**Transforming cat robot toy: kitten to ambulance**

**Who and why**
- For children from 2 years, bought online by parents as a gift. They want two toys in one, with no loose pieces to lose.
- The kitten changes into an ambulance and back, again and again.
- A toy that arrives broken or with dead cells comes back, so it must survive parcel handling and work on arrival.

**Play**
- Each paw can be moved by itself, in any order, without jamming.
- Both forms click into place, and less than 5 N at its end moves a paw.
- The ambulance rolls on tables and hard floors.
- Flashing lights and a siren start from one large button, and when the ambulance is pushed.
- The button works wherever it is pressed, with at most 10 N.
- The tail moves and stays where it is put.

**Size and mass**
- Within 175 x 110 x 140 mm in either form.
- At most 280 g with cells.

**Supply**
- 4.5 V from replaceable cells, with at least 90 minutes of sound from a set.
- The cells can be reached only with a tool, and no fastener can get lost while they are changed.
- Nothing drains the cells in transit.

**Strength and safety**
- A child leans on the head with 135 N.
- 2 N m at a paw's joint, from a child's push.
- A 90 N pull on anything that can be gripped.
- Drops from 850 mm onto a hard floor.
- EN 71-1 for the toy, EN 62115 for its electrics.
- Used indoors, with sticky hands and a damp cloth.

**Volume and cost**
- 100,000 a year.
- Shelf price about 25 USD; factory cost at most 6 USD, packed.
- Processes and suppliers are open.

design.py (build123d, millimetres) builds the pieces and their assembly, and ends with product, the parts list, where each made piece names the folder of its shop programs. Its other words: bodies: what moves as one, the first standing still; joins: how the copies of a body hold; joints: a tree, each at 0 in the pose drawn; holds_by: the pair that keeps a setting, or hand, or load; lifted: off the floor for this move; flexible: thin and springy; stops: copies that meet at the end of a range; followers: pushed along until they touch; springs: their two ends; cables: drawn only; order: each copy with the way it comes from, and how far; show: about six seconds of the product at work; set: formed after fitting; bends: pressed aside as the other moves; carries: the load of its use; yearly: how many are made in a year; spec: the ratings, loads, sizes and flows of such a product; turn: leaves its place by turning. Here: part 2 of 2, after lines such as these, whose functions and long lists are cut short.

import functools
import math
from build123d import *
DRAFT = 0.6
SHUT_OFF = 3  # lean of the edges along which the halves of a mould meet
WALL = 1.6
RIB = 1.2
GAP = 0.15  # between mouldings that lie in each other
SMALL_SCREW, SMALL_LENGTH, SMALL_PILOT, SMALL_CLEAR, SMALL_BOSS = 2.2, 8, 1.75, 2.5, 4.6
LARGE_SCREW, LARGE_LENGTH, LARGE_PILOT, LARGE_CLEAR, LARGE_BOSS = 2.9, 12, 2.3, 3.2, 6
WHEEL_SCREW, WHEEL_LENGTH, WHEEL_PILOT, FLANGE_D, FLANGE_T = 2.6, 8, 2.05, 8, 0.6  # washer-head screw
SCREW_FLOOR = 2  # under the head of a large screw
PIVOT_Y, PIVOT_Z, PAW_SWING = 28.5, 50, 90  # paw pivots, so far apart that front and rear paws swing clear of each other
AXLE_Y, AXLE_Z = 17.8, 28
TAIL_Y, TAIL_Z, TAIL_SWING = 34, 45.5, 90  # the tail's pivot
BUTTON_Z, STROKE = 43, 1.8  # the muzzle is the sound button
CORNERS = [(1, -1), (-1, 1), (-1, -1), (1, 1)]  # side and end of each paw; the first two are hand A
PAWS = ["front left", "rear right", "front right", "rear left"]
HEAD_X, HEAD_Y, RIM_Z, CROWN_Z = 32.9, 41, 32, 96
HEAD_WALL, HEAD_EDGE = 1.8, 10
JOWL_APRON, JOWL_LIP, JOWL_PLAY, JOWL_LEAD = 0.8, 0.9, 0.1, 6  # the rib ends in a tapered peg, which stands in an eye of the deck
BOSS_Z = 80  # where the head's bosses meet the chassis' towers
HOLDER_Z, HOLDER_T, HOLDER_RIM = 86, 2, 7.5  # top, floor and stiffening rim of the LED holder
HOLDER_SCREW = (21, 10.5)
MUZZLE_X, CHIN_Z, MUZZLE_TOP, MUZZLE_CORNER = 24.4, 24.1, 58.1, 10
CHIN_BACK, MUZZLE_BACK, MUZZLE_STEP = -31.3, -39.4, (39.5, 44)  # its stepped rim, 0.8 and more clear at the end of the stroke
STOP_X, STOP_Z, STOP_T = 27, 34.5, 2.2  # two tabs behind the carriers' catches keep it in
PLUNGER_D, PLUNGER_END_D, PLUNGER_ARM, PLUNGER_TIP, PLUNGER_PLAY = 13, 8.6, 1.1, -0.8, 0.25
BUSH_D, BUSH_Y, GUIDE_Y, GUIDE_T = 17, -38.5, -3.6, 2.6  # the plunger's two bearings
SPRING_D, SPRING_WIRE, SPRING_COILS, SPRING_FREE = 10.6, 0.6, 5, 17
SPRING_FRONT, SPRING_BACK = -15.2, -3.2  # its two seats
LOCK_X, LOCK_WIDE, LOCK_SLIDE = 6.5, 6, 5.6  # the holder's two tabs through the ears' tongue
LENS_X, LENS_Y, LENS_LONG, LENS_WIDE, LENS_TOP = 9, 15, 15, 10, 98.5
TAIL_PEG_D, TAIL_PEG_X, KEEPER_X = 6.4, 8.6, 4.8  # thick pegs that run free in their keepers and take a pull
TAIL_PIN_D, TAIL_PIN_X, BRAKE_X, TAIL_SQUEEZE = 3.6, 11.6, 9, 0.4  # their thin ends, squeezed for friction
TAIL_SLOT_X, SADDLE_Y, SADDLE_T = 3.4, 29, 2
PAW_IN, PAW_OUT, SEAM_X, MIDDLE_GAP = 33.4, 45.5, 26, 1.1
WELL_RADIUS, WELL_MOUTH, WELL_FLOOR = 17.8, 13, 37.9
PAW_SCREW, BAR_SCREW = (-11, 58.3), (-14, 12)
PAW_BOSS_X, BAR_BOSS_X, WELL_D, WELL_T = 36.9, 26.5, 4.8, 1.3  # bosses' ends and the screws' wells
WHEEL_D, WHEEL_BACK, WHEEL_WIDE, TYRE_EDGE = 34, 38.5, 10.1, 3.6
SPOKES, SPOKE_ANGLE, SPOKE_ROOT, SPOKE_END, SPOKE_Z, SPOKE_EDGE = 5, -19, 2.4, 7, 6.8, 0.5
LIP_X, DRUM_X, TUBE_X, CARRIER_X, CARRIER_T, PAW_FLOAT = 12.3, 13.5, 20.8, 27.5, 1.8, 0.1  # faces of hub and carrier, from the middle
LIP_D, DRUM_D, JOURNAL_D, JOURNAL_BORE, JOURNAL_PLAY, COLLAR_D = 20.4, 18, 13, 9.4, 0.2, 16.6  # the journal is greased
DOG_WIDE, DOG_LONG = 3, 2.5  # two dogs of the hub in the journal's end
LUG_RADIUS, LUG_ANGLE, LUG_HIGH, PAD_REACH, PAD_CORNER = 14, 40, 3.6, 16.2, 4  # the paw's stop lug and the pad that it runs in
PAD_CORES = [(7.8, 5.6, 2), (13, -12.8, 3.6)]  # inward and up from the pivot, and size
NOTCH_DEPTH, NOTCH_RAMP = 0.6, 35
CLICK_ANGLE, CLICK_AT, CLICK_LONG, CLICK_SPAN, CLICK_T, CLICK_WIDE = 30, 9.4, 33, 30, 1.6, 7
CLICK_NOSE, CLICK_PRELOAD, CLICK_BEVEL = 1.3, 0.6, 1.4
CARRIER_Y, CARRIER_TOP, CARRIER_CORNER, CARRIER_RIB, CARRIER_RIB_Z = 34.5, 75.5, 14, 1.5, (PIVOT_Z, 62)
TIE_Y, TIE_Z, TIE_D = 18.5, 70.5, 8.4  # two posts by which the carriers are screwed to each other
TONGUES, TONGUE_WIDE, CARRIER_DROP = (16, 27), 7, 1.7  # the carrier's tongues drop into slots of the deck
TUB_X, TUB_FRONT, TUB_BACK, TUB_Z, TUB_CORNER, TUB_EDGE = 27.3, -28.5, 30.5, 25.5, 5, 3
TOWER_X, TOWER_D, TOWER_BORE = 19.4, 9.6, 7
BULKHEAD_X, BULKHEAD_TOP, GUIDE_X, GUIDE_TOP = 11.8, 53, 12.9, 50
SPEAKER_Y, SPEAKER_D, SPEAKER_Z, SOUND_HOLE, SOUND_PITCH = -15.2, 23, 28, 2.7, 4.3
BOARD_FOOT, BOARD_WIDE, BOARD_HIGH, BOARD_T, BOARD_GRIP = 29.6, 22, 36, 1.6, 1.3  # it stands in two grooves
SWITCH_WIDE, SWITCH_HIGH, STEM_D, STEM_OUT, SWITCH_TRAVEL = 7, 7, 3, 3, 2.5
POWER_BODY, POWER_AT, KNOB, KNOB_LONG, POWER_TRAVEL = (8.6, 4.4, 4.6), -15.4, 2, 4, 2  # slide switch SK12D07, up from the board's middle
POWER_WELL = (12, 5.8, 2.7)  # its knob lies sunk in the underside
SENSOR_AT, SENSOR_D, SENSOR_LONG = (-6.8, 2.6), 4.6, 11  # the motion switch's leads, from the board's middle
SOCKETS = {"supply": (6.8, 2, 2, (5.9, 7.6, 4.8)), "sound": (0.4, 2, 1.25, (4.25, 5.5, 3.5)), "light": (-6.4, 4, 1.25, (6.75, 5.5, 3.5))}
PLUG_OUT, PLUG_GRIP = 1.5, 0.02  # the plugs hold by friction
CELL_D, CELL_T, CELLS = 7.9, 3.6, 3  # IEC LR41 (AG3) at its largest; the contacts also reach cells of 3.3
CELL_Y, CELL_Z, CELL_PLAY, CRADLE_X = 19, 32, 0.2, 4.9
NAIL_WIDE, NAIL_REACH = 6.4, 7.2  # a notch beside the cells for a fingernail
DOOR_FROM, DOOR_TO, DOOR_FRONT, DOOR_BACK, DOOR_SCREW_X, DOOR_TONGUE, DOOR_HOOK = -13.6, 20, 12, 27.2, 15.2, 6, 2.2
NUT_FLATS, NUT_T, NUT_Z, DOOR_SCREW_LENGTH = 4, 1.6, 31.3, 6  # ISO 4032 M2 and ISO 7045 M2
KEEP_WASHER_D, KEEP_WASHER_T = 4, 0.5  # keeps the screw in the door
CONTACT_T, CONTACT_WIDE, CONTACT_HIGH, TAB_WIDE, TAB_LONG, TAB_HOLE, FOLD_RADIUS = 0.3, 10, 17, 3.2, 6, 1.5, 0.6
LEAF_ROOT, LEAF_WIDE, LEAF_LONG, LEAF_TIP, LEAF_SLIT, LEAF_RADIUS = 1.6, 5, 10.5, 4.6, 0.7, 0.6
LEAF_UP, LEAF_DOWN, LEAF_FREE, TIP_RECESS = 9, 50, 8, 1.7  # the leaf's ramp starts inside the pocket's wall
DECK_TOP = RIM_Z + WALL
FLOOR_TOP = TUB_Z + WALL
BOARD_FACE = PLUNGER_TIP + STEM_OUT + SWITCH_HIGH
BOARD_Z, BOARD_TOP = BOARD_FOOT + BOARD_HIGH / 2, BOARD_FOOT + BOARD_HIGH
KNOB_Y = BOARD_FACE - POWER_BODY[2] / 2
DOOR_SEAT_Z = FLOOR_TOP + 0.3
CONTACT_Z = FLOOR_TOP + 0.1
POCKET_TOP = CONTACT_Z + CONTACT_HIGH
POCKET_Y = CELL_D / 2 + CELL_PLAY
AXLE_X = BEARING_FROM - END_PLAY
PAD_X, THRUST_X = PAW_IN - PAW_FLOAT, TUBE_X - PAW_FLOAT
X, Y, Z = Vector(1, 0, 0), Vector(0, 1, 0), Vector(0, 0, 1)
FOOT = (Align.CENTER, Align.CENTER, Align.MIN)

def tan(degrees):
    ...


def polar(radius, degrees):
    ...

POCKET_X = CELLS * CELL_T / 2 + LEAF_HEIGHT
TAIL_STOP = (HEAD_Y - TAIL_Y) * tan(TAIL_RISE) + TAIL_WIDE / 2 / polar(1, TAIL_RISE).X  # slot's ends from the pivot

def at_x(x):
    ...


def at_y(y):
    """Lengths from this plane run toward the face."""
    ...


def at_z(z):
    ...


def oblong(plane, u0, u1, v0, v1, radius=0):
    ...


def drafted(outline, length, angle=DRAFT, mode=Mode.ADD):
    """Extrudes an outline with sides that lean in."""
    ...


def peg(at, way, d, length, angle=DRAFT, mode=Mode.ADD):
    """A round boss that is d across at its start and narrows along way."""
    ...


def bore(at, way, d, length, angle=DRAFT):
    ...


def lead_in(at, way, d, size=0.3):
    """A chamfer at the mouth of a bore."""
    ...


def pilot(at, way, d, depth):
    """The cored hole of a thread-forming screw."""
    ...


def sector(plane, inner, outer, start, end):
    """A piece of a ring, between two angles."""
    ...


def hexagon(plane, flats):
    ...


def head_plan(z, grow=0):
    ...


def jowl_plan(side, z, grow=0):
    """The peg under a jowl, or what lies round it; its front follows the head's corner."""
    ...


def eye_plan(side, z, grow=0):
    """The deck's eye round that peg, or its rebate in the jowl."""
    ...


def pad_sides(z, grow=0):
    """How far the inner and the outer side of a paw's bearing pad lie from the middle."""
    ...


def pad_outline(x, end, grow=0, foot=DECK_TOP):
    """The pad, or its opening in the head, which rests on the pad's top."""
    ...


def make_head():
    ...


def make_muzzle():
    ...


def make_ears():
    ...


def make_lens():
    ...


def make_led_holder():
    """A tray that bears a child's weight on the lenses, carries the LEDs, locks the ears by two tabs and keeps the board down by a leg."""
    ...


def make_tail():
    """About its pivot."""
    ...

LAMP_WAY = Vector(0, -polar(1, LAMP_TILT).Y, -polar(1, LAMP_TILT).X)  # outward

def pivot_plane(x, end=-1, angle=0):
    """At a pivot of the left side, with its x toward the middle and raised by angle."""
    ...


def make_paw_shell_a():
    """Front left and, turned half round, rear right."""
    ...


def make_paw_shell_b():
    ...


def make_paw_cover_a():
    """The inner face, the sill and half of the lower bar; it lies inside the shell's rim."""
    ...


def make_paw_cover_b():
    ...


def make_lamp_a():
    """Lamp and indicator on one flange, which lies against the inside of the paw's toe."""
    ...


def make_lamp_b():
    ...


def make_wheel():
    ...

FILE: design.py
# ================================================================ paw joints
def make_hub():
    """Along z from its lip: the notched drum, which keeps the paw on, two dogs, and a spigot that is screwed down inside the paw's journal."""
    drum, face, end = DRUM_X - LIP_X, THRUST_X - LIP_X, PAW_IN - LIP_X
    with BuildPart() as hub:
        peg((0, 0, 0), Z, LIP_D, drum, 0)
        with BuildSketch(at_z(drum), mode=Mode.PRIVATE) as notched:
            Circle(DRUM_D / 2)
            apex = DRUM_D / 2 - NOTCH_DEPTH + CLICK_NOSE - CLICK_NOSE / polar(1, NOTCH_RAMP).X
            with PolarLocations(apex, 360 // PAW_SWING):
                Polygon((0, 0), polar(3, NOTCH_RAMP - 90), polar(3, 90 - NOTCH_RAMP), align=None, mode=Mode.SUBTRACT)
            fillet(notched.vertices().filter_by(lambda v: math.hypot(v.X, v.Y) < apex + 0.01), 0.6)
        drafted(notched.sketch, face - drum)
        with BuildSketch(Plane.XZ):
            Polygon((DRUM_D / 2 - 0.4, face), (DRUM_D / 2 + 0.1, face - 0.8), (DRUM_D / 2 + 0.1, face), align=None)
        revolve(axis=Axis.Z, mode=Mode.SUBTRACT)
        peg((0, 0, face), Z, JOURNAL_BORE - 0.1, end - face)
        chamfer(hub.edges().sort_by(Axis.Z)[-1], 0.5)
        reach = JOURNAL_D / 2 - 0.5
        drafted(oblong(at_z(face), -reach, reach, 0.02 - DOG_WIDE / 2, DOG_WIDE / 2 - 0.02), DOG_LONG, SHUT_OFF)
        bore((0, 0, 0), Z, DRUM_D - 4.4, face - SCREW_FLOOR)
        bore((0, 0, end - SCREW_FLOOR), -Z, LARGE_BOSS, end - face, -DRAFT)
        bore((0, 0, end), -Z, LARGE_CLEAR, SCREW_FLOOR, 0)
    return hub.part


def make_click_spring():
    """A leaf whose nose drops into the hub's notches; about the pivot, nose on +x."""
    # It lies free on its two ends and is drawn straight, with its nose in the hub by the preload
    tip = DRUM_D / 2 - NOTCH_DEPTH - CLICK_PRELOAD
    with BuildPart() as spring:
        with BuildSketch():
            with Locations((CLICK_AT, 0)):
                Rectangle(CLICK_T, CLICK_LONG, align=(Align.MIN, Align.CENTER))
            with Locations((tip + CLICK_NOSE, 0)):
                Circle(CLICK_NOSE)
                Rectangle(CLICK_T, 2 * CLICK_NOSE, align=(Align.MIN, Align.CENTER))
        extrude(amount=CLICK_WIDE)
        # Both ends of the nose are bevelled, so that the hub pushes it aside as it goes in
        with BuildSketch(Plane.XZ):
            Polygon((tip + CLICK_BEVEL, 0), (tip - CLICK_BEVEL / 2, 2 * CLICK_BEVEL), (tip - CLICK_BEVEL / 2, 0), align=None)
            mirror(about=Plane.XZ.offset(-CLICK_WIDE / 2))
        extrude(amount=CLICK_T, both=True, mode=Mode.SUBTRACT)
    return spring.part


def tower_d(z):
    return TOWER_D - 2 * (z - FLOOR_TOP) * tan(DRAFT)


def pad_core(x, end, inward, up):
    return Vector(x, end * (PIVOT_Y - inward), PIVOT_Z + up)


def tongue_places():
    return [end * y for end in (1, -1) for y in TONGUES]


def make_carrier():
    """Bears the two paws of one side. Its tongues stand in the deck, and its posts are screwed to the other carrier."""
    back, rib = CARRIER_X + CARRIER_T, CARRIER_RIB / 2
    with BuildPart() as pads:
        # The pads fill the head's openings, and follow its corners
        for end in (1, -1):
            drafted(pad_outline(CARRIER_X, end), PAD_X - CARRIER_X)
        extrude(head_plan(RIM_Z, PAD_X - HEAD_X + 0.02), CARRIER_TOP, mode=Mode.INTERSECT)
    with BuildPart() as ribs:
        # Ribs along the plate, which fork round the chassis' tower, and from each bearing down to the foot and up to the post
        depth = TUBE_X + 0.5 - CARRIER_X
        for z in CARRIER_RIB_Z:
            drafted(oblong(at_x(CARRIER_X), 5 - PIVOT_Y, PIVOT_Y - 5, z - rib, z + rib), depth)
            bore((TOWER_X, 0, z - 1), Z, tower_d(z - 1) + 0.4, 2, 0)
        for end in (1, -1):
            drafted(oblong(at_x(CARRIER_X), end * TONGUES[1] - rib, end * TONGUES[1] + rib, DECK_TOP + 0.1, PIVOT_Z), depth)
            slant = math.degrees(math.atan2(TIE_Z - PIVOT_Z, PIVOT_Y - TIE_Y))
            drafted(oblong(pivot_plane(CARRIER_X, end, slant), 0, math.hypot(TIE_Z - PIVOT_Z, PIVOT_Y - TIE_Y), -rib, rib), depth - 0.2)
            # The catch for the muzzle's tab
            drafted(oblong(at_x(CARRIER_X), end * (STOP_T - CHIN_BACK), end * (2 * STOP_T - CHIN_BACK), DECK_TOP + 0.1, PIVOT_Z - 4), MUZZLE_X + 0.5 - CARRIER_X)
        # A finger keeps the door's nut in its pocket
        drafted(oblong(at_x(CARRIER_X), CELL_Y + 1, CELL_Y + 1 + CARRIER_RIB, DECK_TOP + 0.1, DECK_TOP + 7), DRUM_X + 0.3 - CARRIER_X)
    with BuildPart() as carrier:
        with BuildSketch(at_x(CARRIER_X)) as plate:
            with Locations((0, DECK_TOP)):
                Rectangle(2 * CARRIER_Y, CARRIER_TOP - DECK_TOP, align=(Align.CENTER, Align.MIN))
            fillet(plate.vertices().group_by(Axis.Y)[-1], CARRIER_CORNER)
            with Locations(*[(y, RIM_Z) for y in tongue_places()]):
                Rectangle(TONGUE_WIDE, WALL, align=(Align.CENTER, Align.MIN))
            chamfer(plate.vertices().group_by(Axis.Y)[0], 0.5)
        extrude(amount=CARRIER_T)
        add(pads.part)
        add(ribs.part)
        for end in (-1, 1):
            # The long bearing, and the groove whose ends stop the paw's lug
            mouth = Vector(PAD_X, end * PIVOT_Y, PIVOT_Z)
            peg((CARRIER_X, end * PIVOT_Y, PIVOT_Z), -X, COLLAR_D - 0.2, CARRIER_X - TUBE_X)
            bore(mouth, -X, JOURNAL_D + JOURNAL_PLAY, PAD_X - TUBE_X)
            lead_in(mouth, -X, JOURNAL_D + JOURNAL_PLAY, 0.5)
            groove = sector(pivot_plane(PAD_X, end), COLLAR_D / 2, LUG_RADIUS + 0.4, -end * LUG_ANGLE / 2, end * (PAW_SWING + LUG_ANGLE / 2))
            drafted(groove, back - PAD_X, mode=Mode.SUBTRACT)
            for inward, up, d in PAD_CORES:
                bore(pad_core(CARRIER_X, end, inward, up), X, d, PAD_X - CARRIER_X - 2)
            # A pocket for each end of the click spring, with room for the end to tilt
            for tip in (-1, 1):
                drafted(oblong(pivot_plane(CARRIER_X, end, CLICK_ANGLE), CLICK_AT - 1.6, CLICK_AT + CLICK_T + 1.6, tip * CLICK_SPAN / 2, tip * (CLICK_LONG / 2 + 1.6)), DRUM_X - CARRIER_X)
                slot = oblong(pivot_plane(DRUM_X + 0.1 + CLICK_WIDE, end, CLICK_ANGLE), CLICK_AT - 0.35, CLICK_AT + CLICK_T, tip * (CLICK_SPAN / 2 - 0.5), tip * (CLICK_LONG / 2 + 0.08))
                drafted(slot, -0.1 - CLICK_WIDE, -DRAFT, Mode.SUBTRACT)
        # The posts meet those of the other carrier in the middle: a sunk screw in front, a boss behind
        peg((CARRIER_X, -TIE_Y, TIE_Z), -X, TIE_D, CARRIER_X)
        bore((WELL_T, -TIE_Y, TIE_Z), X, WELL_D, back - WELL_T, -DRAFT)
        bore((0, -TIE_Y, TIE_Z), X, SMALL_CLEAR, WELL_T, 0)
        peg((CARRIER_X, TIE_Y, TIE_Z), -X, TIE_D, CARRIER_X - SMALL_LENGTH + 0.5)
        peg((0, TIE_Y, TIE_Z), X, SMALL_BOSS + 0.6, SMALL_LENGTH, -DRAFT)
        bore((SMALL_LENGTH + 1.3, TIE_Y, TIE_Z), X, WELL_D, back - SMALL_LENGTH - 1.3, -DRAFT)
        pilot((0, TIE_Y, TIE_Z), X, SMALL_PILOT, SMALL_LENGTH - WELL_T + 0.6)
    return carrier.part


# ================================================================ chassis
def tub_skin(inset=0):
    with BuildPart() as skin:
        outline = oblong(at_z(DECK_TOP), inset - TUB_X, TUB_X - inset, TUB_FRONT + inset, TUB_BACK - inset, TUB_CORNER - inset)
        drafted(outline, TUB_Z + inset - DECK_TOP)
        fillet(skin.edges().group_by(Axis.Z)[0], TUB_EDGE - inset)
    return skin.part


def door_outline(z, grow=0):
    return oblong(at_z(z), DOOR_FROM - grow, DOOR_TO + grow, DOOR_FRONT - grow, DOOR_BACK + grow, 2 + grow)


def tongue_slot(side, y, grow=0):
    return oblong(at_z(DECK_TOP), side * (CARRIER_X - 0.08 - grow), side * (CARRIER_X + CARRIER_T + 0.08 + grow), y - TONGUE_WIDE / 2 - 0.1 - grow, y + TONGUE_WIDE / 2 + 0.1 + grow)


def power_well(z, grow=0):
    return oblong(at_z(z), -POWER_WELL[0] / 2 - grow, POWER_WELL[0] / 2 + grow, KNOB_Y - POWER_WELL[1] / 2 - grow, KNOB_Y + POWER_WELL[1] / 2 + grow, 1.5 + grow)


def plunger_bore():
    """The front bearing's bore, run on to the spring's seat, and the rear bearing's."""
    with BuildPart() as room:
        mouth = PLUNGER_D + PLUNGER_PLAY + 2 * (SPRING_FRONT - 0.5 - BUSH_Y) * tan(DRAFT)
        for y, d, end in ((BUSH_Y, mouth, TUB_FRONT + WALL), (TUB_FRONT + WALL, SPRING_D + 1.2, SPRING_BACK), (SPRING_BACK, PLUNGER_END_D + PLUNGER_PLAY + 0.05, GUIDE_Y + GUIDE_T)):
            peg((0, y, BUTTON_Z), Y, d, end - y)
        peg((0, BUSH_Y, BUTTON_Z), Y, mouth + 0.8, 0.8, 45)
    return room.part


@functools.cache
def cell_room():
    """The pocket: one cradle for all three cells, a shaft at each end for a contact, and the notch for a fingernail."""
    with BuildPart() as notch:
        drafted(oblong(at_z(FLOOR_TOP), -NAIL_WIDE / 2, NAIL_WIDE / 2, CELL_Y + 2, CELL_Y + NAIL_REACH), CELL_Z + 4 - FLOOR_TOP, 2)
        split(bisect_by=Plane((0, CELL_Y + NAIL_REACH, CELL_Z - 0.7), z_dir=(0, -polar(1, 40).Y, -polar(1, 40).X)))  # its roof leads a cell into the cradle
    with BuildPart() as room:
        drafted(oblong(at_z(CELL_Z), -POCKET_X, POCKET_X, CELL_Y - POCKET_Y, CELL_Y + POCKET_Y), FLOOR_TOP - CELL_Z, -DRAFT)
        peg((-CRADLE_X - 0.5, CELL_Y, CELL_Z), X, 2 * POCKET_Y - 0.1, 2 * CRADLE_X + 1, 0)
        add(notch.part)
        for side in (1, -1):
            drafted(oblong(at_z(POCKET_TOP), side * CRADLE_X, side * (POCKET_X - 0.1), CELL_Y - POCKET_Y + 0.3, CELL_Y + POCKET_Y - 0.3), FLOOR_TOP - POCKET_TOP, -DRAFT)
            drafted(oblong(at_z(POCKET_TOP), side * POCKET_X, side * (POCKET_X - 0.5), CELL_Y - CONTACT_WIDE / 2, CELL_Y + CONTACT_WIDE / 2), FLOOR_TOP - POCKET_TOP, -DRAFT)
            drafted(oblong(at_z(CELL_Z - 0.5), side * CRADLE_X, side * (POCKET_X + TIP_RECESS), CELL_Y - LEAF_WIDE / 2 - 0.3, CELL_Y + LEAF_WIDE / 2 + 0.3), FLOOR_TOP - CELL_Z + 0.5, -DRAFT)
    return room.part


def make_chassis():
    """Closes the head from below, and carries the electrics."""
    with BuildPart() as guide:
        # The plunger's rear bearing, and two walls with the board's grooves
        edge, high = BOARD_WIDE / 2 + 0.1, GUIDE_TOP - FLOOR_TOP
        drafted(oblong(at_z(FLOOR_TOP), -GUIDE_X, GUIDE_X, GUIDE_Y, BOARD_FACE + BOARD_T + 1.6, 1), high)
        drafted(oblong(at_z(FLOOR_TOP), -edge, edge, GUIDE_Y + GUIDE_T, BOARD_FACE - 1.6), high, -DRAFT, Mode.SUBTRACT)
        drafted(oblong(at_z(FLOOR_TOP), BOARD_GRIP - edge, edge - BOARD_GRIP, 0, CELL_Y), high, -DRAFT, Mode.SUBTRACT)
        drafted(oblong(at_z(BOARD_FOOT), -edge, edge, BOARD_FACE - 0.15, BOARD_FACE + BOARD_T + 0.02), high, -DRAFT, Mode.SUBTRACT)
    with BuildPart() as chassis:
        # Deck, with tabs that close the head's openings and slots for the carriers' tongues
        y = HEAD_Y - HEAD_WALL - GAP
        for side, end in CORNERS:
            extrude(oblong(at_z(RIM_Z), side * TUB_X, side * HEAD_X, *[end * at for at in pad_sides(DECK_TOP)]), WALL)
        extrude(head_plan(RIM_Z, -0.3), WALL, mode=Mode.INTERSECT)
        extrude(head_plan(RIM_Z, -HEAD_WALL - GAP), WALL)
        extrude(oblong(at_z(RIM_Z), -MUZZLE_X - 0.6, MUZZLE_X + 0.6, -HEAD_Y, TUB_FRONT + 1), WALL, mode=Mode.SUBTRACT)
        for side in (1, -1):  # an eye for the peg of each jowl
            extrude(eye_plan(side, RIM_Z), WALL)
            extrude(jowl_plan(side, RIM_Z, JOWL_PLAY), WALL, mode=Mode.SUBTRACT)
        add(tub_skin())
        add(tub_skin(WALL), mode=Mode.SUBTRACT)
        for side in (1, -1):
            for at in tongue_places():
                extrude(tongue_slot(side, at), -WALL, mode=Mode.SUBTRACT)
                drafted(tongue_slot(side, at, 0.3), -0.5, 45, Mode.SUBTRACT)
        # Saddles and lower stop of the tail
        drafted(oblong(at_z(RIM_Z), -TAIL_SLOT_X - 0.85, TAIL_SLOT_X + 0.85, y - 0.4, HEAD_Y), TAIL_Z - TAIL_STOP - RIM_Z)
        for side in (1, -1):
            for x in (KEEPER_X, BRAKE_X):
                drafted(oblong(at_z(DECK_TOP), side * x, side * (x + SADDLE_T), SADDLE_Y, y - 0.2), TAIL_Z - DECK_TOP)
        bore((-TAIL_PEG_X, TAIL_Y, TAIL_Z), X, TAIL_PEG_D + 0.4, 2 * TAIL_PEG_X, 0)
        bore((-TAIL_PIN_X, TAIL_Y, TAIL_Z + 0.1), X, TAIL_PIN_D + 0.2, 2 * TAIL_PIN_X, 0)
        # Bulkhead with the plunger's bush
        drafted(oblong(at_z(DECK_TOP), -BULKHEAD_X, BULKHEAD_X, TUB_FRONT, TUB_FRONT + WALL), BULKHEAD_TOP - DECK_TOP)
        for side in (1, -1):
            drafted(oblong(at_z(FLOOR_TOP - 0.3), side * (BULKHEAD_X - WALL), side * BULKHEAD_X, TUB_FRONT + 1, TUB_FRONT + 7.4), BULKHEAD_TOP - FLOOR_TOP - 1)
        peg((0, TUB_FRONT + 1, BUTTON_Z), -Y, BUSH_D + 0.3, TUB_FRONT + 1 - BUSH_Y)
        add(guide.part)
        add(plunger_bore(), mode=Mode.SUBTRACT)
        # Screw towers
        for side in (1, -1):
            peg((side * TOWER_X, 0, FLOOR_TOP), Z, TOWER_D, BOSS_Z - FLOOR_TOP)
            bore((side * TOWER_X, 0, TUB_Z), Z, TOWER_BORE, BOSS_Z - SCREW_FLOOR - TUB_Z)
            bore((side * TOWER_X, 0, BOSS_Z), -Z, LARGE_CLEAR, SCREW_FLOOR, 0)
        # The speaker's ring, over the sound holes
        peg((0, SPEAKER_Y, FLOOR_TOP), Z, SPEAKER_D + 2.6, 2.9, 0)
        bore((0, SPEAKER_Y, SPEAKER_Z), Z, SPEAKER_D + 0.2, 3, 0)
        bore((0, SPEAKER_Y, FLOOR_TOP), Z, SPEAKER_D - 2, 3, 0)
        with BuildSketch(at_z(TUB_Z)):
            with Locations((0, SPEAKER_Y)):
                Circle(SOUND_HOLE / 2)
                for ring in (1, 2):
                    with PolarLocations(ring * SOUND_PITCH, 6 * ring):
                        Circle(SOUND_HOLE / 2)
        extrude(amount=WALL, mode=Mode.SUBTRACT)
        # Cell pocket, with slits for the contacts' tabs
        extrude(oblong(at_z(FLOOR_TOP - 0.5), DOOR_FROM - WALL, DOOR_TO + WALL, DOOR_FRONT - WALL, TUB_BACK - 1), 1.9)
        extrude(door_outline(TUB_Z, GAP), WALL, mode=Mode.SUBTRACT)
        foot, wide = at_z(FLOOR_TOP + 1), CONTACT_WIDE / 2 + 1.35
        drafted(oblong(foot, -CRADLE_X, CRADLE_X, CELL_Y - POCKET_Y - WALL, CELL_Y + POCKET_Y + WALL), CELL_Z + POCKET_Y + WALL - FLOOR_TOP - 1)
        drafted(oblong(foot, -NAIL_WIDE / 2 - WALL, NAIL_WIDE / 2 + WALL, CELL_Y, CELL_Y + NAIL_REACH + 1.4), CELL_Z + 1.5 - FLOOR_TOP)
        for side in (1, -1):
            drafted(oblong(foot, side * (CRADLE_X - WALL - 0.1), side * (POCKET_X + WALL), CELL_Y - wide, CELL_Y + wide, 1), POCKET_TOP + WALL - FLOOR_TOP - 1)
            drafted(oblong(foot, side * POCKET_X, side * (POCKET_X + TIP_RECESS + 1.5), CELL_Y - LEAF_WIDE / 2 - 1.8, CELL_Y + LEAF_WIDE / 2 + 1.8), CELL_Z - FLOOR_TOP)
            slit = oblong(at_z(POCKET_TOP), side * POCKET_X, side * (POCKET_X - 1.1), CELL_Y - TAB_WIDE / 2 - 0.2, CELL_Y + TAB_WIDE / 2 + 0.2)
            extrude(slit, WALL, mode=Mode.SUBTRACT)
            fillet(chassis.edges().sort_by_distance((side * POCKET_X, CELL_Y, POCKET_TOP + WALL))[0], FOLD_RADIUS)  # the tab is folded over this edge
        add(cell_room(), mode=Mode.SUBTRACT)
        # Window for the door's tongue, and the boss for its screw, washer and nut
        extrude(oblong(at_z(FLOOR_TOP - GAP), DOOR_FROM - 3, DOOR_FROM + 3, CELL_Y - DOOR_TONGUE / 2 - 0.2, CELL_Y + DOOR_TONGUE / 2 + 0.2), 2, mode=Mode.SUBTRACT)
        peg((DOOR_SCREW_X, CELL_Y, FLOOR_TOP + 1), Z, WELL_D + 2 * WELL_T + 2.6, NUT_Z - FLOOR_TOP - 1.6, 0)
        peg((DOOR_SCREW_X, CELL_Y, NUT_Z - 1), Z, NUT_FLATS + 3.6, DECK_TOP - NUT_Z + 0.8)
        bore((DOOR_SCREW_X, CELL_Y, FLOOR_TOP), Z, WELL_D + 2 * WELL_T + 0.2, DOOR_SEAT_Z + WELL_T - FLOOR_TOP, 0)
        bore((DOOR_SCREW_X, CELL_Y, DOOR_SEAT_Z + WELL_T), Z, KEEP_WASHER_D + 0.4, KEEP_WASHER_T + 0.3, 0)
        bore((DOOR_SCREW_X, CELL_Y, FLOOR_TOP), Z, 2.3, 5, 0)
        extrude(hexagon(Plane((DOOR_SCREW_X, CELL_Y, NUT_Z)), NUT_FLATS + 0.1), DECK_TOP - NUT_Z, mode=Mode.SUBTRACT)
        # The well in which the knob of the on/off switch lies sunk
        extrude(power_well(FLOOR_TOP, 1.5), BOARD_FOOT - FLOOR_TOP)
        drafted(power_well(TUB_Z), POWER_WELL[2], 5, Mode.SUBTRACT)
        reach = (KNOB + POWER_TRAVEL) / 2 + 0.4
        extrude(oblong(at_z(BOARD_FOOT), -reach, reach, KNOB_Y - KNOB / 2 - 0.3, KNOB_Y + KNOB / 2 + 0.3), -2, mode=Mode.SUBTRACT)
    return chassis.part


def make_door():
    """Over the cells, under the chassis: a tongue at one end, a sunk screw at the other."""
    # It is reached with the rear paws turned up, like the on/off switch beside it
    with BuildPart() as door:
        extrude(door_outline(TUB_Z), WALL)
        extrude(oblong(at_z(FLOOR_TOP), DOOR_FROM - DOOR_HOOK, DOOR_FROM + 1.3, CELL_Y - DOOR_TONGUE / 2, CELL_Y + DOOR_TONGUE / 2, 0.6), RIB)
        for side in (1, -1):  # two rails under the cells
            drafted(oblong(at_z(FLOOR_TOP), -CRADLE_X + 0.5, CRADLE_X - 0.5, CELL_Y + side * 0.8, CELL_Y + side * (0.8 + RIB)), CELL_Z - CELL_D / 2 - FLOOR_TOP)
        peg((DOOR_SCREW_X, CELL_Y, FLOOR_TOP), Z, WELL_D + 2 * WELL_T - 0.4, DOOR_SEAT_Z + WELL_T - FLOOR_TOP, 0)
        bore((DOOR_SCREW_X, CELL_Y, TUB_Z), Z, WELL_D - 0.2, DOOR_SEAT_Z - TUB_Z, 0)
        bore((DOOR_SCREW_X, CELL_Y, TUB_Z), Z, 2.3, 5, 0)
    return door.part


# ================================================================ electrics
def contact_blank():
    """A forked plate with a straight solder tab and a leaf that hangs toward the door; x runs up the pocket, z toward the cells."""
    middle, start = LEAF_RADIUS + CONTACT_T / 2, CONTACT_HIGH - LEAF_ROOT
    with BuildPart() as contact:
        with BuildSketch() as plate:
            Rectangle(CONTACT_HIGH, CONTACT_WIDE, align=(Align.MIN, Align.CENTER))
            Rectangle(CONTACT_HIGH + TAB_LONG, TAB_WIDE, align=(Align.MIN, Align.CENTER))
            fillet([v for v in plate.vertices() if 0 < v.X < CONTACT_HIGH + 1 and abs(v.Y) > TAB_WIDE], 0.5)
            Rectangle(start + 0.3, LEAF_WIDE + 2 * LEAF_SLIT, align=(Align.MIN, Align.CENTER), mode=Mode.SUBTRACT)
            with Locations((start, 0)):
                Rectangle(LEAF_ROOT, LEAF_WIDE, align=(Align.MIN, Align.CENTER))
            with Locations((CONTACT_HIGH + TAB_LONG - 1.6, 0)):
                Circle(TAB_HOLE / 2, mode=Mode.SUBTRACT)
        extrude(amount=CONTACT_T)
        with BuildLine(Plane.XZ) as path:
            root = JernArc((start, CONTACT_T / 2), (-1, 0), middle, -LEAF_UP)
            arm = PolarLine(root @ 1, LEAF_LONG, 180 - LEAF_UP)
            crest = JernArc(arm @ 1, arm % 1, middle, LEAF_DOWN)
            PolarLine(crest @ 1, LEAF_TIP, 180 - LEAF_UP + LEAF_DOWN)
        sweep(oblong(at_x(start), -LEAF_WIDE / 2, LEAF_WIDE / 2, 0, CONTACT_T), path.line)
    return contact.part


def make_contact():
    """As set: its tab is folded over the pocket's roof, which keeps it in."""
    fold, middle = CONTACT_HIGH + WALL - FOLD_RADIUS, FOLD_RADIUS + CONTACT_T / 2
    with BuildPart() as contact:
        add(contact_blank())
        split(bisect_by=at_x(fold), keep=Keep.BOTTOM)
        with BuildLine(Plane.XZ) as path:
            knee = JernArc((fold, CONTACT_T / 2), (1, 0), middle, -90)
            tab = PolarLine(knee @ 1, CONTACT_HIGH + TAB_LONG - fold - knee.length, -90)
        sweep(oblong(at_x(fold), -TAB_WIDE / 2, TAB_WIDE / 2, 0, CONTACT_T), path.line)
        bore(tab @ 1 + Z * 1.6 - X, X, TAB_HOLE, 2, 0)
    return contact.part


def leaf_flat_length():
    return LEAF_LONG + LEAF_TIP + math.radians(LEAF_UP + LEAF_DOWN) * (LEAF_RADIUS + CONTACT_T / 2)


def make_board():
    with BuildPart() as board:
        Box(BOARD_WIDE, BOARD_HIGH, BOARD_T, align=FOOT)
    return board.part


def make_button_spring():
    with BuildPart() as spring:
        Cylinder(SPRING_D / 2, SPRING_BACK - SPRING_FRONT, align=FOOT)
        Hole(SPRING_D / 2 - SPRING_WIRE)
    return spring.part


# ================================================================ bought parts
def make_screw(d, length, head_d, head_high):
    """A pan head screw with a cross recess; its shank points to -z."""
    with BuildPart() as screw:
        peg((0, 0, 0), -Z, d, length, 0)
        chamfer(screw.edges().sort_by(Axis.Z)[0], 0.12 * d if d == 2 else 0.4 * d)
        peg((0, 0, 0), Z, head_d, head_high, 0)
        fillet(screw.edges().sort_by(Axis.Z)[-1], head_high / 2)
        with Locations((0, 0, head_high)):
            Box(head_d / 2, head_d / 8, head_high, mode=Mode.SUBTRACT)
            Box(head_d / 8, head_d / 2, head_high, mode=Mode.SUBTRACT)
    return screw.part


def make_wheel_screw():
    with BuildPart() as screw:
        add(make_screw(WHEEL_SCREW, WHEEL_LENGTH, 4.8, 1.8))
        peg((0, 0, 0), Z, FLANGE_D, FLANGE_T, 0)
    return screw.part


def make_washer():
    with BuildPart() as washer:
        Cylinder(KEEP_WASHER_D / 2, KEEP_WASHER_T, align=FOOT)
        Hole(1)
    return washer.part


def make_nut():
    with BuildPart() as nut:
        extrude(hexagon(Plane.XY, NUT_FLATS), NUT_T)
        Hole(1)
    return nut.part


def make_cell():
    """Its plus can stands on z = 0."""
    with BuildPart() as cell:
        Cylinder(CELL_D / 2, CELL_T - 0.3, align=FOOT)
        fillet(cell.edges().filter_by(GeomType.CIRCLE), 0.3)
        Cylinder(CELL_D / 2 - 1, CELL_T, align=FOOT)
    return cell.part


def make_led():
    with BuildPart() as led:
        Cylinder(1.5, 5.2, align=FOOT)
        fillet(led.edges().sort_by(Axis.Z)[-1], 1.4)
        Cylinder(1.9, 1, align=FOOT)
        with Locations((-1.25, 0, -4), (1.25, 0, -4)):
            Box(0.5, 0.5, 4, align=FOOT)
    return led.part


def make_speaker():
    """Face down, with two solder tags on its back."""
    with BuildPart() as speaker:
        Cylinder(SPEAKER_D / 2, 2.2, align=FOOT)
        Cylinder(6, 4.6, align=FOOT)
        bore((0, 0, 0), Z, SPEAKER_D - 2.4, 0.6, 0)
        with Locations((-2.5, 8.6, 2.2), (2.5, 8.6, 2.2)):
            Box(2.5, 2.5, 0.4, align=FOOT)
    return speaker.part


def make_switch():
    """It stands on z = 0."""
    with BuildPart() as switch:
        Box(SWITCH_WIDE, SWITCH_WIDE, SWITCH_HIGH, align=FOOT)
        bore((0, 0, SWITCH_HIGH), -Z, STEM_D + 0.1, STEM_OUT + SWITCH_TRAVEL, 0)
    return switch.part


def make_switch_stem():
    with BuildPart() as stem:
        peg((0, 0, SWITCH_HIGH + STEM_OUT), -Z, STEM_D, 2 * STEM_OUT, 0)
    return stem.part


def make_power_switch():
    """It lies on z = 0, with its slot toward -y."""
    reach, middle = (KNOB + POWER_TRAVEL) / 2, POWER_BODY[2] / 2
    with BuildPart() as switch:
        Box(*POWER_BODY, align=FOOT)
        extrude(oblong(at_y(0), -reach, reach, middle - KNOB / 2 - 0.05, middle + KNOB / 2 + 0.05), POWER_BODY[1], mode=Mode.SUBTRACT)
    return switch.part

def make_power_knob():
    """At off."""
    with BuildPart() as knob:
        with Locations((-POWER_TRAVEL / 2, 0, POWER_BODY[2] / 2)):
            Box(KNOB, POWER_BODY[1] / 2 + KNOB_LONG, KNOB, align=(Align.CENTER, Align.MAX, Align.CENTER))
    return knob.part


def make_motion_switch():
    """It lies on z = 0, with its two leads bent down at y = 0."""
    with BuildPart() as switch:
        peg((0, -1.6, SENSOR_D / 2), -Y, SENSOR_D, SENSOR_LONG, 0)
        fillet(switch.edges().sort_by(Axis.Y)[0], 0.8)
        with Locations((-1, 0, 0), (1, 0, 0)):
            Box(0.5, 0.5, SENSOR_D / 2, align=FOOT)
        with Locations((-1, 0.25, SENSOR_D / 2), (1, 0.25, SENSOR_D / 2)):
            Box(0.5, 2, 0.5, align=(Align.CENTER, Align.MAX, Align.CENTER))
    return switch.part


def plug_nose(kind, grow=0):
    """What goes into the socket, with its key."""
    wide, deep, high = SOCKETS[kind][3]
    with BuildPart() as nose:
        extrude(oblong(at_y(0), 0.5 - wide / 2 - grow, wide / 2 - 0.5 + grow, 0.5, high - 0.7), 0.6 * deep)
        extrude(oblong(at_y(0), -0.6, 0.6, 1, high), 0.4 * deep)
    return nose.part


def make_socket(kind):
    """It lies on z = 0, with its mouth at y = 0."""
    with BuildPart() as socket:
        Box(*SOCKETS[kind][3], align=(Align.CENTER, Align.MAX, Align.MIN))
        add(plug_nose(kind), mode=Mode.SUBTRACT)
    return socket.part


def make_plug(kind):
    wide, _, high = SOCKETS[kind][3]
    with BuildPart() as plug:
        add(plug_nose(kind, PLUG_GRIP))
        extrude(oblong(at_y(0), -wide / 2, wide / 2, 0.5, high), -PLUG_OUT)
    return plug.part


def on_board(x, y, z=BOARD_T):
    """The board stands upright, with its parts toward the face."""
    return Location(Plane((x, BOARD_FACE + BOARD_T - z, BOARD_Z + y), x_dir=X, z_dir=-Y))


def socket_place(kind):
    return on_board(SOCKETS[kind][0], BOARD_HIGH / 2)


def pole_x(kind, pole):
    """Across the board; pole 1 lies toward +x."""
    middle, poles, pitch, _ = SOCKETS[kind]
    return middle + ((poles + 1) / 2 - pole) * pitch


def on_paw(corner, x, y, z, angle=0):
    """A place given for the front left paw, on the paw of that corner, with z outward."""
    side, end = corner
    way = polar(1, angle)
    return Location(Plane((side * x, -end * y, z), x_dir=(0, -end * way.X, way.Y), z_dir=side * X))


def screwed(at, way):
    return Location(Plane(at, z_dir=-way))


if __name__ == "__main__":
    small, large = make_screw(SMALL_SCREW, SMALL_LENGTH, 4.2, 1.8), make_screw(LARGE_SCREW, LARGE_LENGTH, 5.5, 2.4)
    shell_a, shell_b, cover_a, cover_b = make_paw_shell_a(), make_paw_shell_b(), make_paw_cover_a(), make_paw_cover_b()
    lamp_a, lamp_b, wheel, wheel_screw, hub = make_lamp_a(), make_lamp_b(), make_wheel(), make_wheel_screw(), make_hub()
    carrier, click, lens, led, contact, cell = make_carrier(), make_click_spring(), make_lens(), make_led(), make_contact(), make_cell()
    turns, flip = [Rot(0, 0, 0), Rot(0, 0, 180)], Rot(180, 0, 0)
    paw_screws = [(PAW_BOSS_X - WELL_T, *PAW_SCREW), (BAR_BOSS_X - WELL_T, *BAR_SCREW)]
    assembly = Compound(children=[
        Location() * make_head(),  # Head-1
        Location() * make_chassis(),  # Chassis-1
        Location() * make_muzzle(),  # Muzzle-1
        Location() * make_ears(),  # Ears-1
        Pos(0, TAIL_Y, TAIL_Z) * make_tail(),  # Tail-1
        Pos(LENS_X, LENS_Y, HOLDER_Z) * lens,  # Red lens-1
        Pos(-LENS_X, LENS_Y, HOLDER_Z) * lens,  # Blue lens-1
        Location() * make_led_holder(),  # LED holder-1
        Pos(LENS_X, LENS_Y, HOLDER_Z - HOLDER_T - 1) * led,  # Red LED-1
        Pos(-LENS_X, LENS_Y, HOLDER_Z - HOLDER_T - 1) * led,  # Blue LED-1
        *[turn * shell_a for turn in turns],  # Paw shell A
        *[turn * shell_b for turn in turns],  # Paw shell B
        *[turn * cover_a for turn in turns],  # Paw cover A
        *[turn * cover_b for turn in turns],  # Paw cover B
        *[turn * lamp_a for turn in turns],  # Lamp A
        *[turn * lamp_b for turn in turns],  # Lamp B
        *[on_paw(c, WHEEL_BACK, -AXLE_Y, AXLE_Z, SPOKE_ANGLE if c[1] < 0 else 180 - SPOKE_ANGLE) * wheel for c in CORNERS],  # Wheel
        *[on_paw(c, AXLE_X, -AXLE_Y, AXLE_Z) * flip * wheel_screw for c in CORNERS],  # Wheel screw
        *[on_paw(c, LIP_X, -PIVOT_Y, PIVOT_Z, CLICK_ANGLE) * hub for c in CORNERS],  # Pivot hub
        *[on_paw(c, DRUM_X + 0.1, -PIVOT_Y, PIVOT_Z, CLICK_ANGLE) * click for c in CORNERS],  # Click spring
        *[turn * carrier for turn in turns],  # Pivot carrier
        *[on_paw(c, *at) * flip * small for c in CORNERS for at in paw_screws],  # Paw screw
        *[on_paw(c, PAW_IN - SCREW_FLOOR, -PIVOT_Y, PIVOT_Z) * flip * large for c in CORNERS],  # Hub screw
        *[screwed((side * TOWER_X, 0, BOSS_Z - SCREW_FLOOR), Z) * large for side in (1, -1)],  # Chassis screw
        *[screwed((side * HOLDER_SCREW[0], HOLDER_SCREW[1], HOLDER_Z - HOLDER_T), Z) * small for side in (1, -1)],  # Holder screw
        *[turn * screwed((WELL_T, -TIE_Y, TIE_Z), -X) * small for turn in turns],  # Carrier screw
        on_board(0, 0, 0) * make_board(),  # Sound board-1
        on_board(0, BUTTON_Z - BOARD_Z) * make_switch(),  # Switch-1
        on_board(0, BUTTON_Z - BOARD_Z) * make_switch_stem(),  # Switch stem-1
        on_board(0, POWER_AT) * make_power_switch(),  # Power switch-1
        on_board(0, POWER_AT) * make_power_knob(),  # Power switch knob-1
        on_board(*SENSOR_AT) * make_motion_switch(),  # Motion switch-1
        socket_place("supply") * make_socket("supply"),  # Supply socket-1
        socket_place("supply") * make_plug("supply"),  # Supply plug-1
        socket_place("sound") * make_socket("sound"),  # Sound socket-1
        socket_place("sound") * make_plug("sound"),  # Sound plug-1
        socket_place("light") * make_socket("light"),  # Light socket-1
        socket_place("light") * make_plug("light"),  # Light plug-1
        Location(Plane((0, SPRING_BACK, BUTTON_Z), z_dir=-Y)) * make_button_spring(),  # Button spring-1
        Pos(0, SPEAKER_Y, SPEAKER_Z) * make_speaker(),  # Speaker-1
        *[Location(Plane((side * POCKET_X, CELL_Y, CONTACT_Z), x_dir=Z, z_dir=-side * X)) * contact for side in (1, -1)],  # Cell contact
        *[Location(Plane(((CELLS / 2 - k) * CELL_T, CELL_Y, CELL_Z), z_dir=-X)) * cell for k in range(CELLS)],  # Cell
        Location() * make_door(),  # Battery door-1
        Pos(DOOR_SCREW_X, CELL_Y, NUT_Z) * make_nut(),  # Door nut-1
        Pos(DOOR_SCREW_X, CELL_Y, DOOR_SEAT_Z + WELL_T) * make_washer(),  # Retaining washer-1
        screwed((DOOR_SCREW_X, CELL_Y, DOOR_SEAT_Z), Z) * make_screw(2, DOOR_SCREW_LENGTH, 4, 1.6),  # Door screw-1
    ])


def copy(piece, paw):
    """The copy of a piece on one of the four paws."""
    handed = piece in ("Paw shell", "Paw cover", "Lamp")
    return f"{piece} {'AB'[paw // 2]}-{paw % 2 + 1}" if handed else f"{piece}-{paw + 1}"


def paw_screw_copies(paw):
    return [f"Paw screw-{2 * paw + k}" for k in (1, 2)]


def put(copies, way, travel):
    return {"put": copies, "from": list(way), "travel": travel}


def paw_steps(paw):
    side, end = CORNERS[paw]
    out = X * side
    lift = Vector(0, end * LAMP_WAY.Y, -LAMP_WAY.Z) * 3.3
    return {"group": PAWS[paw] + " paw", "steps": [
        {"put": [copy("Paw shell", paw)]},
        {"put": [copy("Lamp", paw)], "path": [list(lift), list(-out * 30)]},
        put([copy("Wheel", paw)], out, 20),
        put([copy("Wheel screw", paw)], -out, 25),
        put([copy("Paw cover", paw)], -out, 30),
        put(paw_screw_copies(paw), -out, 40)]}


def side_steps(name, number, paws):
    out = X * CORNERS[paws[0]][0]
    return {"group": name, "steps": [
        {"put": [f"Pivot carrier-{number}"]},
        put([copy("Click spring", k) for k in paws], -out, 25),
        *[put([f"@{PAWS[k]} paw"], out, 40) for k in paws],
        put([copy("Pivot hub", k) for k in paws], -out, 35),
        put([copy("Hub screw", k) for k in paws], -out, 45)]}


def lead(colour, *points):
    return {"d": 0.9, "finish": f"{colour} plastic", "through": [["body", list(at), list(way)] for at, way in points]}


def plug_end(kind, pole):
    """Where a lead goes down into its plug."""
    return (pole_x(kind, pole), BOARD_FACE - SOCKETS[kind][3][2] / 2, BOARD_TOP + PLUG_OUT), (0, 0, -1)


def connector(name, grams):
    return {"bought": name, "material": "PA6", "finish": "white plastic", "grams": grams}


def moulded(folder, finish, material="ABS", **more):
    return {"folder": folder, "material": material, "finish": finish, **more}


GREY, WHITE, TEAL, YELLOW, RED = "#969696 plastic", "#ececea plastic", "#00b1bd plastic", "#f7c51e plastic", "#ee332e plastic"
# The stroke ends 0.6 past its closing point and 0.7 before its end; body and pins are those of the common type, of no one maker
SWITCH = "momentary push switch, sliding contact, upright, 7 x 7, 2.5 mm full travel, closed from 1.2 mm, 1.6 N, 30 V 100 mA"
POWER = "slide switch SK12D07, on/off, right angle, 50 V 0.3 A"
TAB_X, TAB_Z = POCKET_X + 2.5, POCKET_TOP + WALL + CONTACT_T
LED_LEG_Z = HOLDER_Z - HOLDER_T - 5
LEAD_LOOP = [(11, 75, (0, -1, 0)), (-8, 75, (0, -1, 0)), (-12.5, 70, (0, 0, -1)), (-12.5, 59, (0, 0, -1)), (-8.5, 55, (0, 1, 0)), (-4.5, 59, (0, 0, 1)), (-4, 67, (0, 0.3, 1))]

product = {
    "name": "Transforming cat robot toy (kitten and ambulance)",
    "yearly": 100000,
    "pieces": {
        "Head": moulded("head", GREY),
        "Chassis": moulded("chassis", GREY),
        "Muzzle": moulded("muzzle", TEAL),
        "Ears": moulded("ears", RED, "TPE"),
        "Tail": moulded("tail", RED, "TPE"),
        "Red lens": moulded("lens", "clear red plastic", "PC"),
        "Blue lens": moulded("lens", "clear blue plastic", "PC"),
        "LED holder": moulded("led_holder", WHITE),
        "Paw shell A": moulded("paw_shell_a", WHITE),
        "Paw shell B": moulded("paw_shell_b", WHITE),
        "Paw cover A": moulded("paw_cover_a", WHITE),
        "Paw cover B": moulded("paw_cover_b", WHITE),
        "Lamp A": moulded("lamp_a", YELLOW),
        "Lamp B": moulded("lamp_b", YELLOW),
        "Wheel": moulded("wheel", TEAL),
        "Pivot hub": moulded("pivot_hub", "#f1ecd9 plastic", "PA6"),
        "Click spring": moulded("click_spring", "white plastic", "acetal (POM)", flexible=True),
        "Pivot carrier": moulded("pivot_carrier", GREY),
        "Battery door": moulded("battery_door", GREY),
        "Cell contact": {"folder": "cell_contact", "material": "phosphor bronze", "finish": "nickel", "flexible": True, "set": True},
        "Button spring": {"folder": "button_spring", "material": "stainless steel 304", "finish": "stainless steel"},
        "Sound board": {"folder": "sound_board", "material": "FR4", "finish": "green plastic"},
        "Paw screw": {"bought": f"TAPPING {SMALL_SCREW}x{SMALL_LENGTH}"},
        "Holder screw": {"bought": f"TAPPING {SMALL_SCREW}x{SMALL_LENGTH}"},
        "Carrier screw": {"bought": f"TAPPING {SMALL_SCREW}x{SMALL_LENGTH}"},
        "Hub screw": {"bought": f"TAPPING {LARGE_SCREW}x{LARGE_LENGTH}"},
        "Chassis screw": {"bought": f"TAPPING {LARGE_SCREW}x{LARGE_LENGTH}"},
        "Wheel screw": {"bought": f"washer-head thread-forming screw for plastics, PWB {WHEEL_SCREW} x {WHEEL_LENGTH}, washer {FLANGE_D}", "material": "cold-heading steel C10C", "finish": "zinc steel",
                        "grams": 0.6, "threads": [{"male": True, "d": WHEEL_SCREW, "pitch": -1.1, "from": [0, 0, 0], "to": [0, 0, -WHEEL_LENGTH]}]},
        "Door screw": {"bought": f"ISO7045 M2x{DOOR_SCREW_LENGTH}"},
        "Door nut": {"bought": "ISO4032 M2"},
        # Its bore is 1.7 and grips the thread; it is drawn at the screw's size
        "Retaining washer": {"bought": f"nylon retaining washer for M2, {KEEP_WASHER_D} x {KEEP_WASHER_T}", "material": "PA6", "finish": "white plastic", "grams": 0.01},
        "Red LED": {"bought": "LED 3", "finish": "clear red plastic"},
        "Blue LED": {"bought": "LED 3", "finish": "clear blue plastic"},
        "Cell": {"bought": "alkaline button cell LR41 (AG3) 1.5 V 0.03 Ah", "material": "stainless steel 304", "finish": "nickel steel", "grams": 0.6},
        "Speaker": {"bought": "film speaker 23 mm 100 ohm 0.2 W", "material": "steel DC01", "finish": "zinc steel", "grams": 3},
        "Switch": {"bought": SWITCH, "material": "PA6", "finish": "black plastic", "grams": 0.35},
        "Switch stem": {"bought": SWITCH, "material": "PA6", "finish": "white plastic", "grams": 0.05},
        "Motion switch": {"bought": "spring vibration switch SW-18020P 12 V 20 mA", "material": "PVC", "finish": "black plastic", "grams": 0.25},
        "Power switch": {"bought": POWER, "material": "steel DC01", "finish": "nickel steel", "grams": 0.4},
        "Power switch knob": {"bought": POWER, "material": "PA6", "finish": "black plastic", "grams": 0.03},
        "Supply socket": connector("JST PH socket S2B-PH-K, 2 poles, 2 A", 0.12),
        "Supply plug": connector("JST PH keyed plug PHR-2, 2 poles, 2 A", 0.1),
        "Sound socket": connector("Molex PicoBlade socket 53048-0210, 2 poles, 1 A", 0.06),
        "Sound plug": connector("Molex PicoBlade keyed plug 51021-0200, 2 poles, 1 A", 0.04),
        "Light socket": connector("Molex PicoBlade socket 53048-0410, 4 poles, 1 A", 0.1),
        "Light plug": connector("Molex PicoBlade keyed plug 51021-0400, 4 poles, 1 A", 0.07),
    },
    "bodies": {
        "body": ["Head-1", "Chassis-1"],
        **{f"{name} paw": [copy(p, k) for p in ("Paw shell", "Paw cover", "Lamp", "Pivot hub", "Hub screw")] + paw_screw_copies(k) for k, name in enumerate(PAWS)},
        **{f"{name} wheel": [copy("Wheel", k), copy("Wheel screw", k)] for k, name in enumerate(PAWS)},
        "tail": ["Tail-1"],
        "muzzle": ["Muzzle-1"],
        "switch stem": ["Switch stem-1"],
        "power knob": ["Power switch knob-1"],
    },
    "joins": [
        *[[f"Cell contact-{k}", "Chassis-1", "stake"] for k in (1, 2)],
        ["Speaker-1", "Chassis-1", "glue"],
        ["Red LED-1", "LED holder-1", "glue"],
        ["Blue LED-1", "LED holder-1", "glue"],
        *[[f"{part}-1", "Sound board-1", "solder"] for part in ("Switch", "Power switch", "Supply socket", "Sound socket", "Light socket")],
        *[[f"{kind} plug-1", f"{kind} socket-1", "press"] for kind in ("Supply", "Sound", "Light")],
        ["Motion switch-1", "Sound board-1", "solder"],  # and steadied with hot glue
    ],
    # The four paws turn in any order, or all at once; a rear paw that comes up lifts a lowered tail.
    "joints": [
        *[{"name": f"{name} paw", "type": "hinge", "on": "body", "moves": f"{name} paw", "at": [side * CARRIER_X, end * PIVOT_Y, PIVOT_Z], "axis": [end, 0, 0],
           "range": [0, PAW_SWING], "lifted": True, "holds_by": [copy("Click spring", k), copy("Pivot hub", k)]} for k, (name, (side, end)) in enumerate(zip(PAWS, CORNERS))],
        *[{"name": f"{name} wheel", "type": "hinge", "on": f"{name} paw", "moves": f"{name} wheel", "at": [side * WELL_FLOOR, end * AXLE_Y, AXLE_Z], "axis": [1, 0, 0]}
          for name, (side, end) in zip(PAWS, CORNERS)],
        {"name": "tail", "type": "hinge", "on": "body", "moves": "tail", "at": [0, TAIL_Y, TAIL_Z], "axis": [-1, 0, 0], "range": [0, TAIL_SWING], "holds_by": ["Tail-1", "Head-1"]},
        {"name": "sound button", "type": "slide", "on": "body", "moves": "muzzle", "at": [0, BUSH_Y, BUTTON_Z], "axis": [0, 1, 0], "range": [0, STROKE]},
        {"name": "switch", "type": "slide", "on": "body", "moves": "switch stem", "at": [0, BOARD_FACE - SWITCH_HIGH, BUTTON_Z], "axis": [0, 1, 0], "range": [0, SWITCH_TRAVEL]},
        {"name": "power", "type": "slide", "on": "body", "moves": "power knob", "at": [0, KNOB_Y, BOARD_Z + POWER_AT], "axis": [1, 0, 0], "range": [0, POWER_TRAVEL]},
    ],
    "stops": [
        *[{"joint": f"{name} paw", "at": at, "between": [copy("Paw cover", k), f"Pivot carrier-{1 if CORNERS[k][0] > 0 else 2}"]} for k, name in enumerate(PAWS) for at in (0, PAW_SWING)],
        {"joint": "tail", "at": 0, "between": ["Tail-1", "Head-1"]},
        {"joint": "tail", "at": TAIL_SWING, "between": ["Tail-1", "Chassis-1"]},
        {"joint": "sound button", "at": 0, "between": ["Muzzle-1", "Pivot carrier-1"]},
        {"joint": "sound button", "at": STROKE, "between": ["Muzzle-1", "Chassis-1"]},
    ],
    "followers": [{"joint": "switch", "between": ["Switch stem-1", "Muzzle-1"], "toward": -1}],
    "bends": [[copy("Click spring", k), copy("Pivot hub", k)] for k in range(4)],
    "springs": [{"copy": "Button spring-1", "from": ["body", [0, SPRING_BACK, BUTTON_Z]], "to": ["muzzle", [0, SPRING_FRONT, BUTTON_Z]]}],
    # One rail: three LR41 cells in series, 4.5 V, 33 mA at the peak and 12 mA while it plays; the chip sleeps between sounds.
    # SW3, the on/off switch under the chassis, cuts the cells off from everything; the toy is packed with it off.
    # Q2 blocks cells that lie the wrong way round. There is no fuse: the cells' own resistance holds a short to about 0.3 A.
    # Cells: two leads from the contacts' tabs to J1. Speaker: J2, Q1 drives it through R4. Red and blue LED: J3, the chip drives them in turn with 3 mA through R1 and R2.
    # The muzzle presses SW1. SW2 starts the siren once it has rattled for a second, as it does when the ambulance is pushed; single knocks don't.
    # Each set of leads ends in a keyed plug that fits only its own socket; the LEDs' leads lie in a loop, so that the head lifts off.
    "cables": [
        *[lead(colour, ((side * TAB_X, CELL_Y, TAB_Z), (-side * 0.3, -0.5, 1)), ((pole_x("supply", pole), 13.2, 61), (0, 0, 1)), ((pole_x("supply", pole), 13.2, 67), (0, 0, 1)),
               ((pole_x("supply", pole), 10, 70.3), (0, -1, 0)), plug_end("supply", pole)) for pole, side, colour in ((1, 1, "red"), (2, -1, "black"))],
        *[lead("yellow", ((side * 2.5, SPEAKER_Y + 8.6, SPEAKER_Z + 2.6), (side * 0.6, -0.2, 1)), ((side * 7.5, -7.5, BUTTON_Z), (0, 0, 1)), ((side * 2.5, -2, 56), (-side * 0.3, 0.4, 1)),
               ((pole_x("sound", pole), 0.8, 67), (0, 0, 1)), ((pole_x("sound", pole), 4.2, 70.5), (0, 1, 0)), plug_end("sound", pole)) for pole, side in ((1, 1), (2, -1))],
        *[lead(colour, ((x, LENS_Y, LED_LEG_Z), (0, 0, -1)), *[((x if k < 2 else (x + pole_x("light", pole)) / 2, y, z), way) for k, (y, z, way) in enumerate(LEAD_LOOP)],
               ((pole_x("light", pole), 3, 72), (0, 1, 0)), plug_end("light", pole))
          for pole, x, colour in ((1, LENS_X + 1.25, "red"), (2, LENS_X - 1.25, "white"), (3, 1.25 - LENS_X, "blue"), (4, -1.25 - LENS_X, "white"))],
    ],
    "order": [
        {"put": ["Chassis-1"]},
        put(["Cell contact-1", "Cell contact-2"], -Z, 25),
        put(["Door nut-1", "Speaker-1"], Z, 60),
        *[put([f"Cell-{k}"], -Z, 20) for k in (1, 3, 2)],
        put(["Retaining washer-1"], -Z, 10),
        {"put": ["Battery door-1"], "turn": {"at": [DOOR_FROM, CELL_Y, TUB_Z], "axis": [0, 1, 0], "angle": 25}, "path": [[polar(3.5, 25).X, 0, -polar(3.5, 25).Y], [0, 0, -15]]},
        put(["Door screw-1"], -Z, 15),
        *[paw_steps(k) for k in range(4)],
        side_steps("left side", 1, (0, 3)),
        side_steps("right side", 2, (2, 1)),
        put(["Button spring-1"], -Y, 45),
        put(["Muzzle-1"], -Y, 45),
        {"put": ["@left side"], "path": [[0, 0, CARRIER_DROP], [40, 0, 0]]},
        {"put": ["@right side"], "path": [[0, 0, CARRIER_DROP], [-40, 0, 0]]},
        put(["Carrier screw-1"], X, 45),
        put(["Carrier screw-2"], -X, 45),
        {"group": "board", "steps": [
            {"put": ["Sound board-1"]},
            put(["Switch-1", "Switch stem-1"], -Y, 10),
            put(["Power switch-1", "Power switch knob-1"], -Y, 10),
            put(["Motion switch-1", "Supply socket-1", "Sound socket-1", "Light socket-1"], -Y, 10)]},
        put(["@board"], Z, 55),
        put(["Supply plug-1", "Sound plug-1", "Light plug-1"], Z, 20),
        put(["Tail-1"], Z, 45),
        {"group": "head", "steps": [
            {"put": ["Head-1"]},
            put(["Ears-1"], Z, 20),
            put(["Red lens-1", "Blue lens-1"], -Z, 70),
            {"put": ["LED holder-1"], "path": [[0, LOCK_SLIDE, 0], [0, 0, -60]]},
            put(["Holder screw-1", "Holder screw-2"], -Z, 65),
            put(["Red LED-1", "Blue LED-1"], -Z, 60)]},
        put(["@head"], Z, 60),
        put(["Chassis screw-1", "Chassis screw-2"], -Z, 90),
    ],
    "show": [
        {"move": {"power": POWER_TRAVEL}, "seconds": 0.3},
        {"move": {"tail": TAIL_SWING, "sound button": STROKE}, "seconds": 0.7},
        {"move": {"tail": 0, "sound button": 0}, "light": True, "seconds": 0.7},
        {"move": {f"{name} paw": PAW_SWING for name in PAWS}, "seconds": 1.6},
        {"move": {f"{name} wheel": 720 for name in PAWS}, "light": True, "seconds": 1.6, "steady": True},
        {"move": {"rear left paw": 0, "rear right paw": 0}, "seconds": 0.7},
        {"move": {"front left paw": 0, "front right paw": 0}, "seconds": 0.7},
    ],
    "carries": [{"on": ["Head-1"], "newtons": 135}],  # a child leans on it
    "spec": {"grams": 215, "size": [96, None, None], "volts": 4.5, "use": "toy", "drop_mm": 850,
             "work": [{"drive": "sound button", "by": "finger", "out": "switch", "travel": STROKE, "newtons": 1.6}],
             # A child's 45 N at the end of a paw, its weight shared by the two lenses, and the 90 N pull of the toy standard
             "loads": [{"joint": "front left paw", "newton_metres": 2},
                       {"on": "Red lens-1", "newtons": 68, "way": [0, 0, -1]},
                       {"on": "Paw shell A-1", "newtons": 90, "way": [1, 0, 0]},
                       {"on": "Wheel-1", "newtons": 90, "way": [1, 0, 0], "at": [PAW_OUT + 1, -AXLE_Y, AXLE_Z + WHEEL_D / 2]},
                       {"on": "Ears-1", "newtons": 90, "way": [0, 0, 1]}]},
}
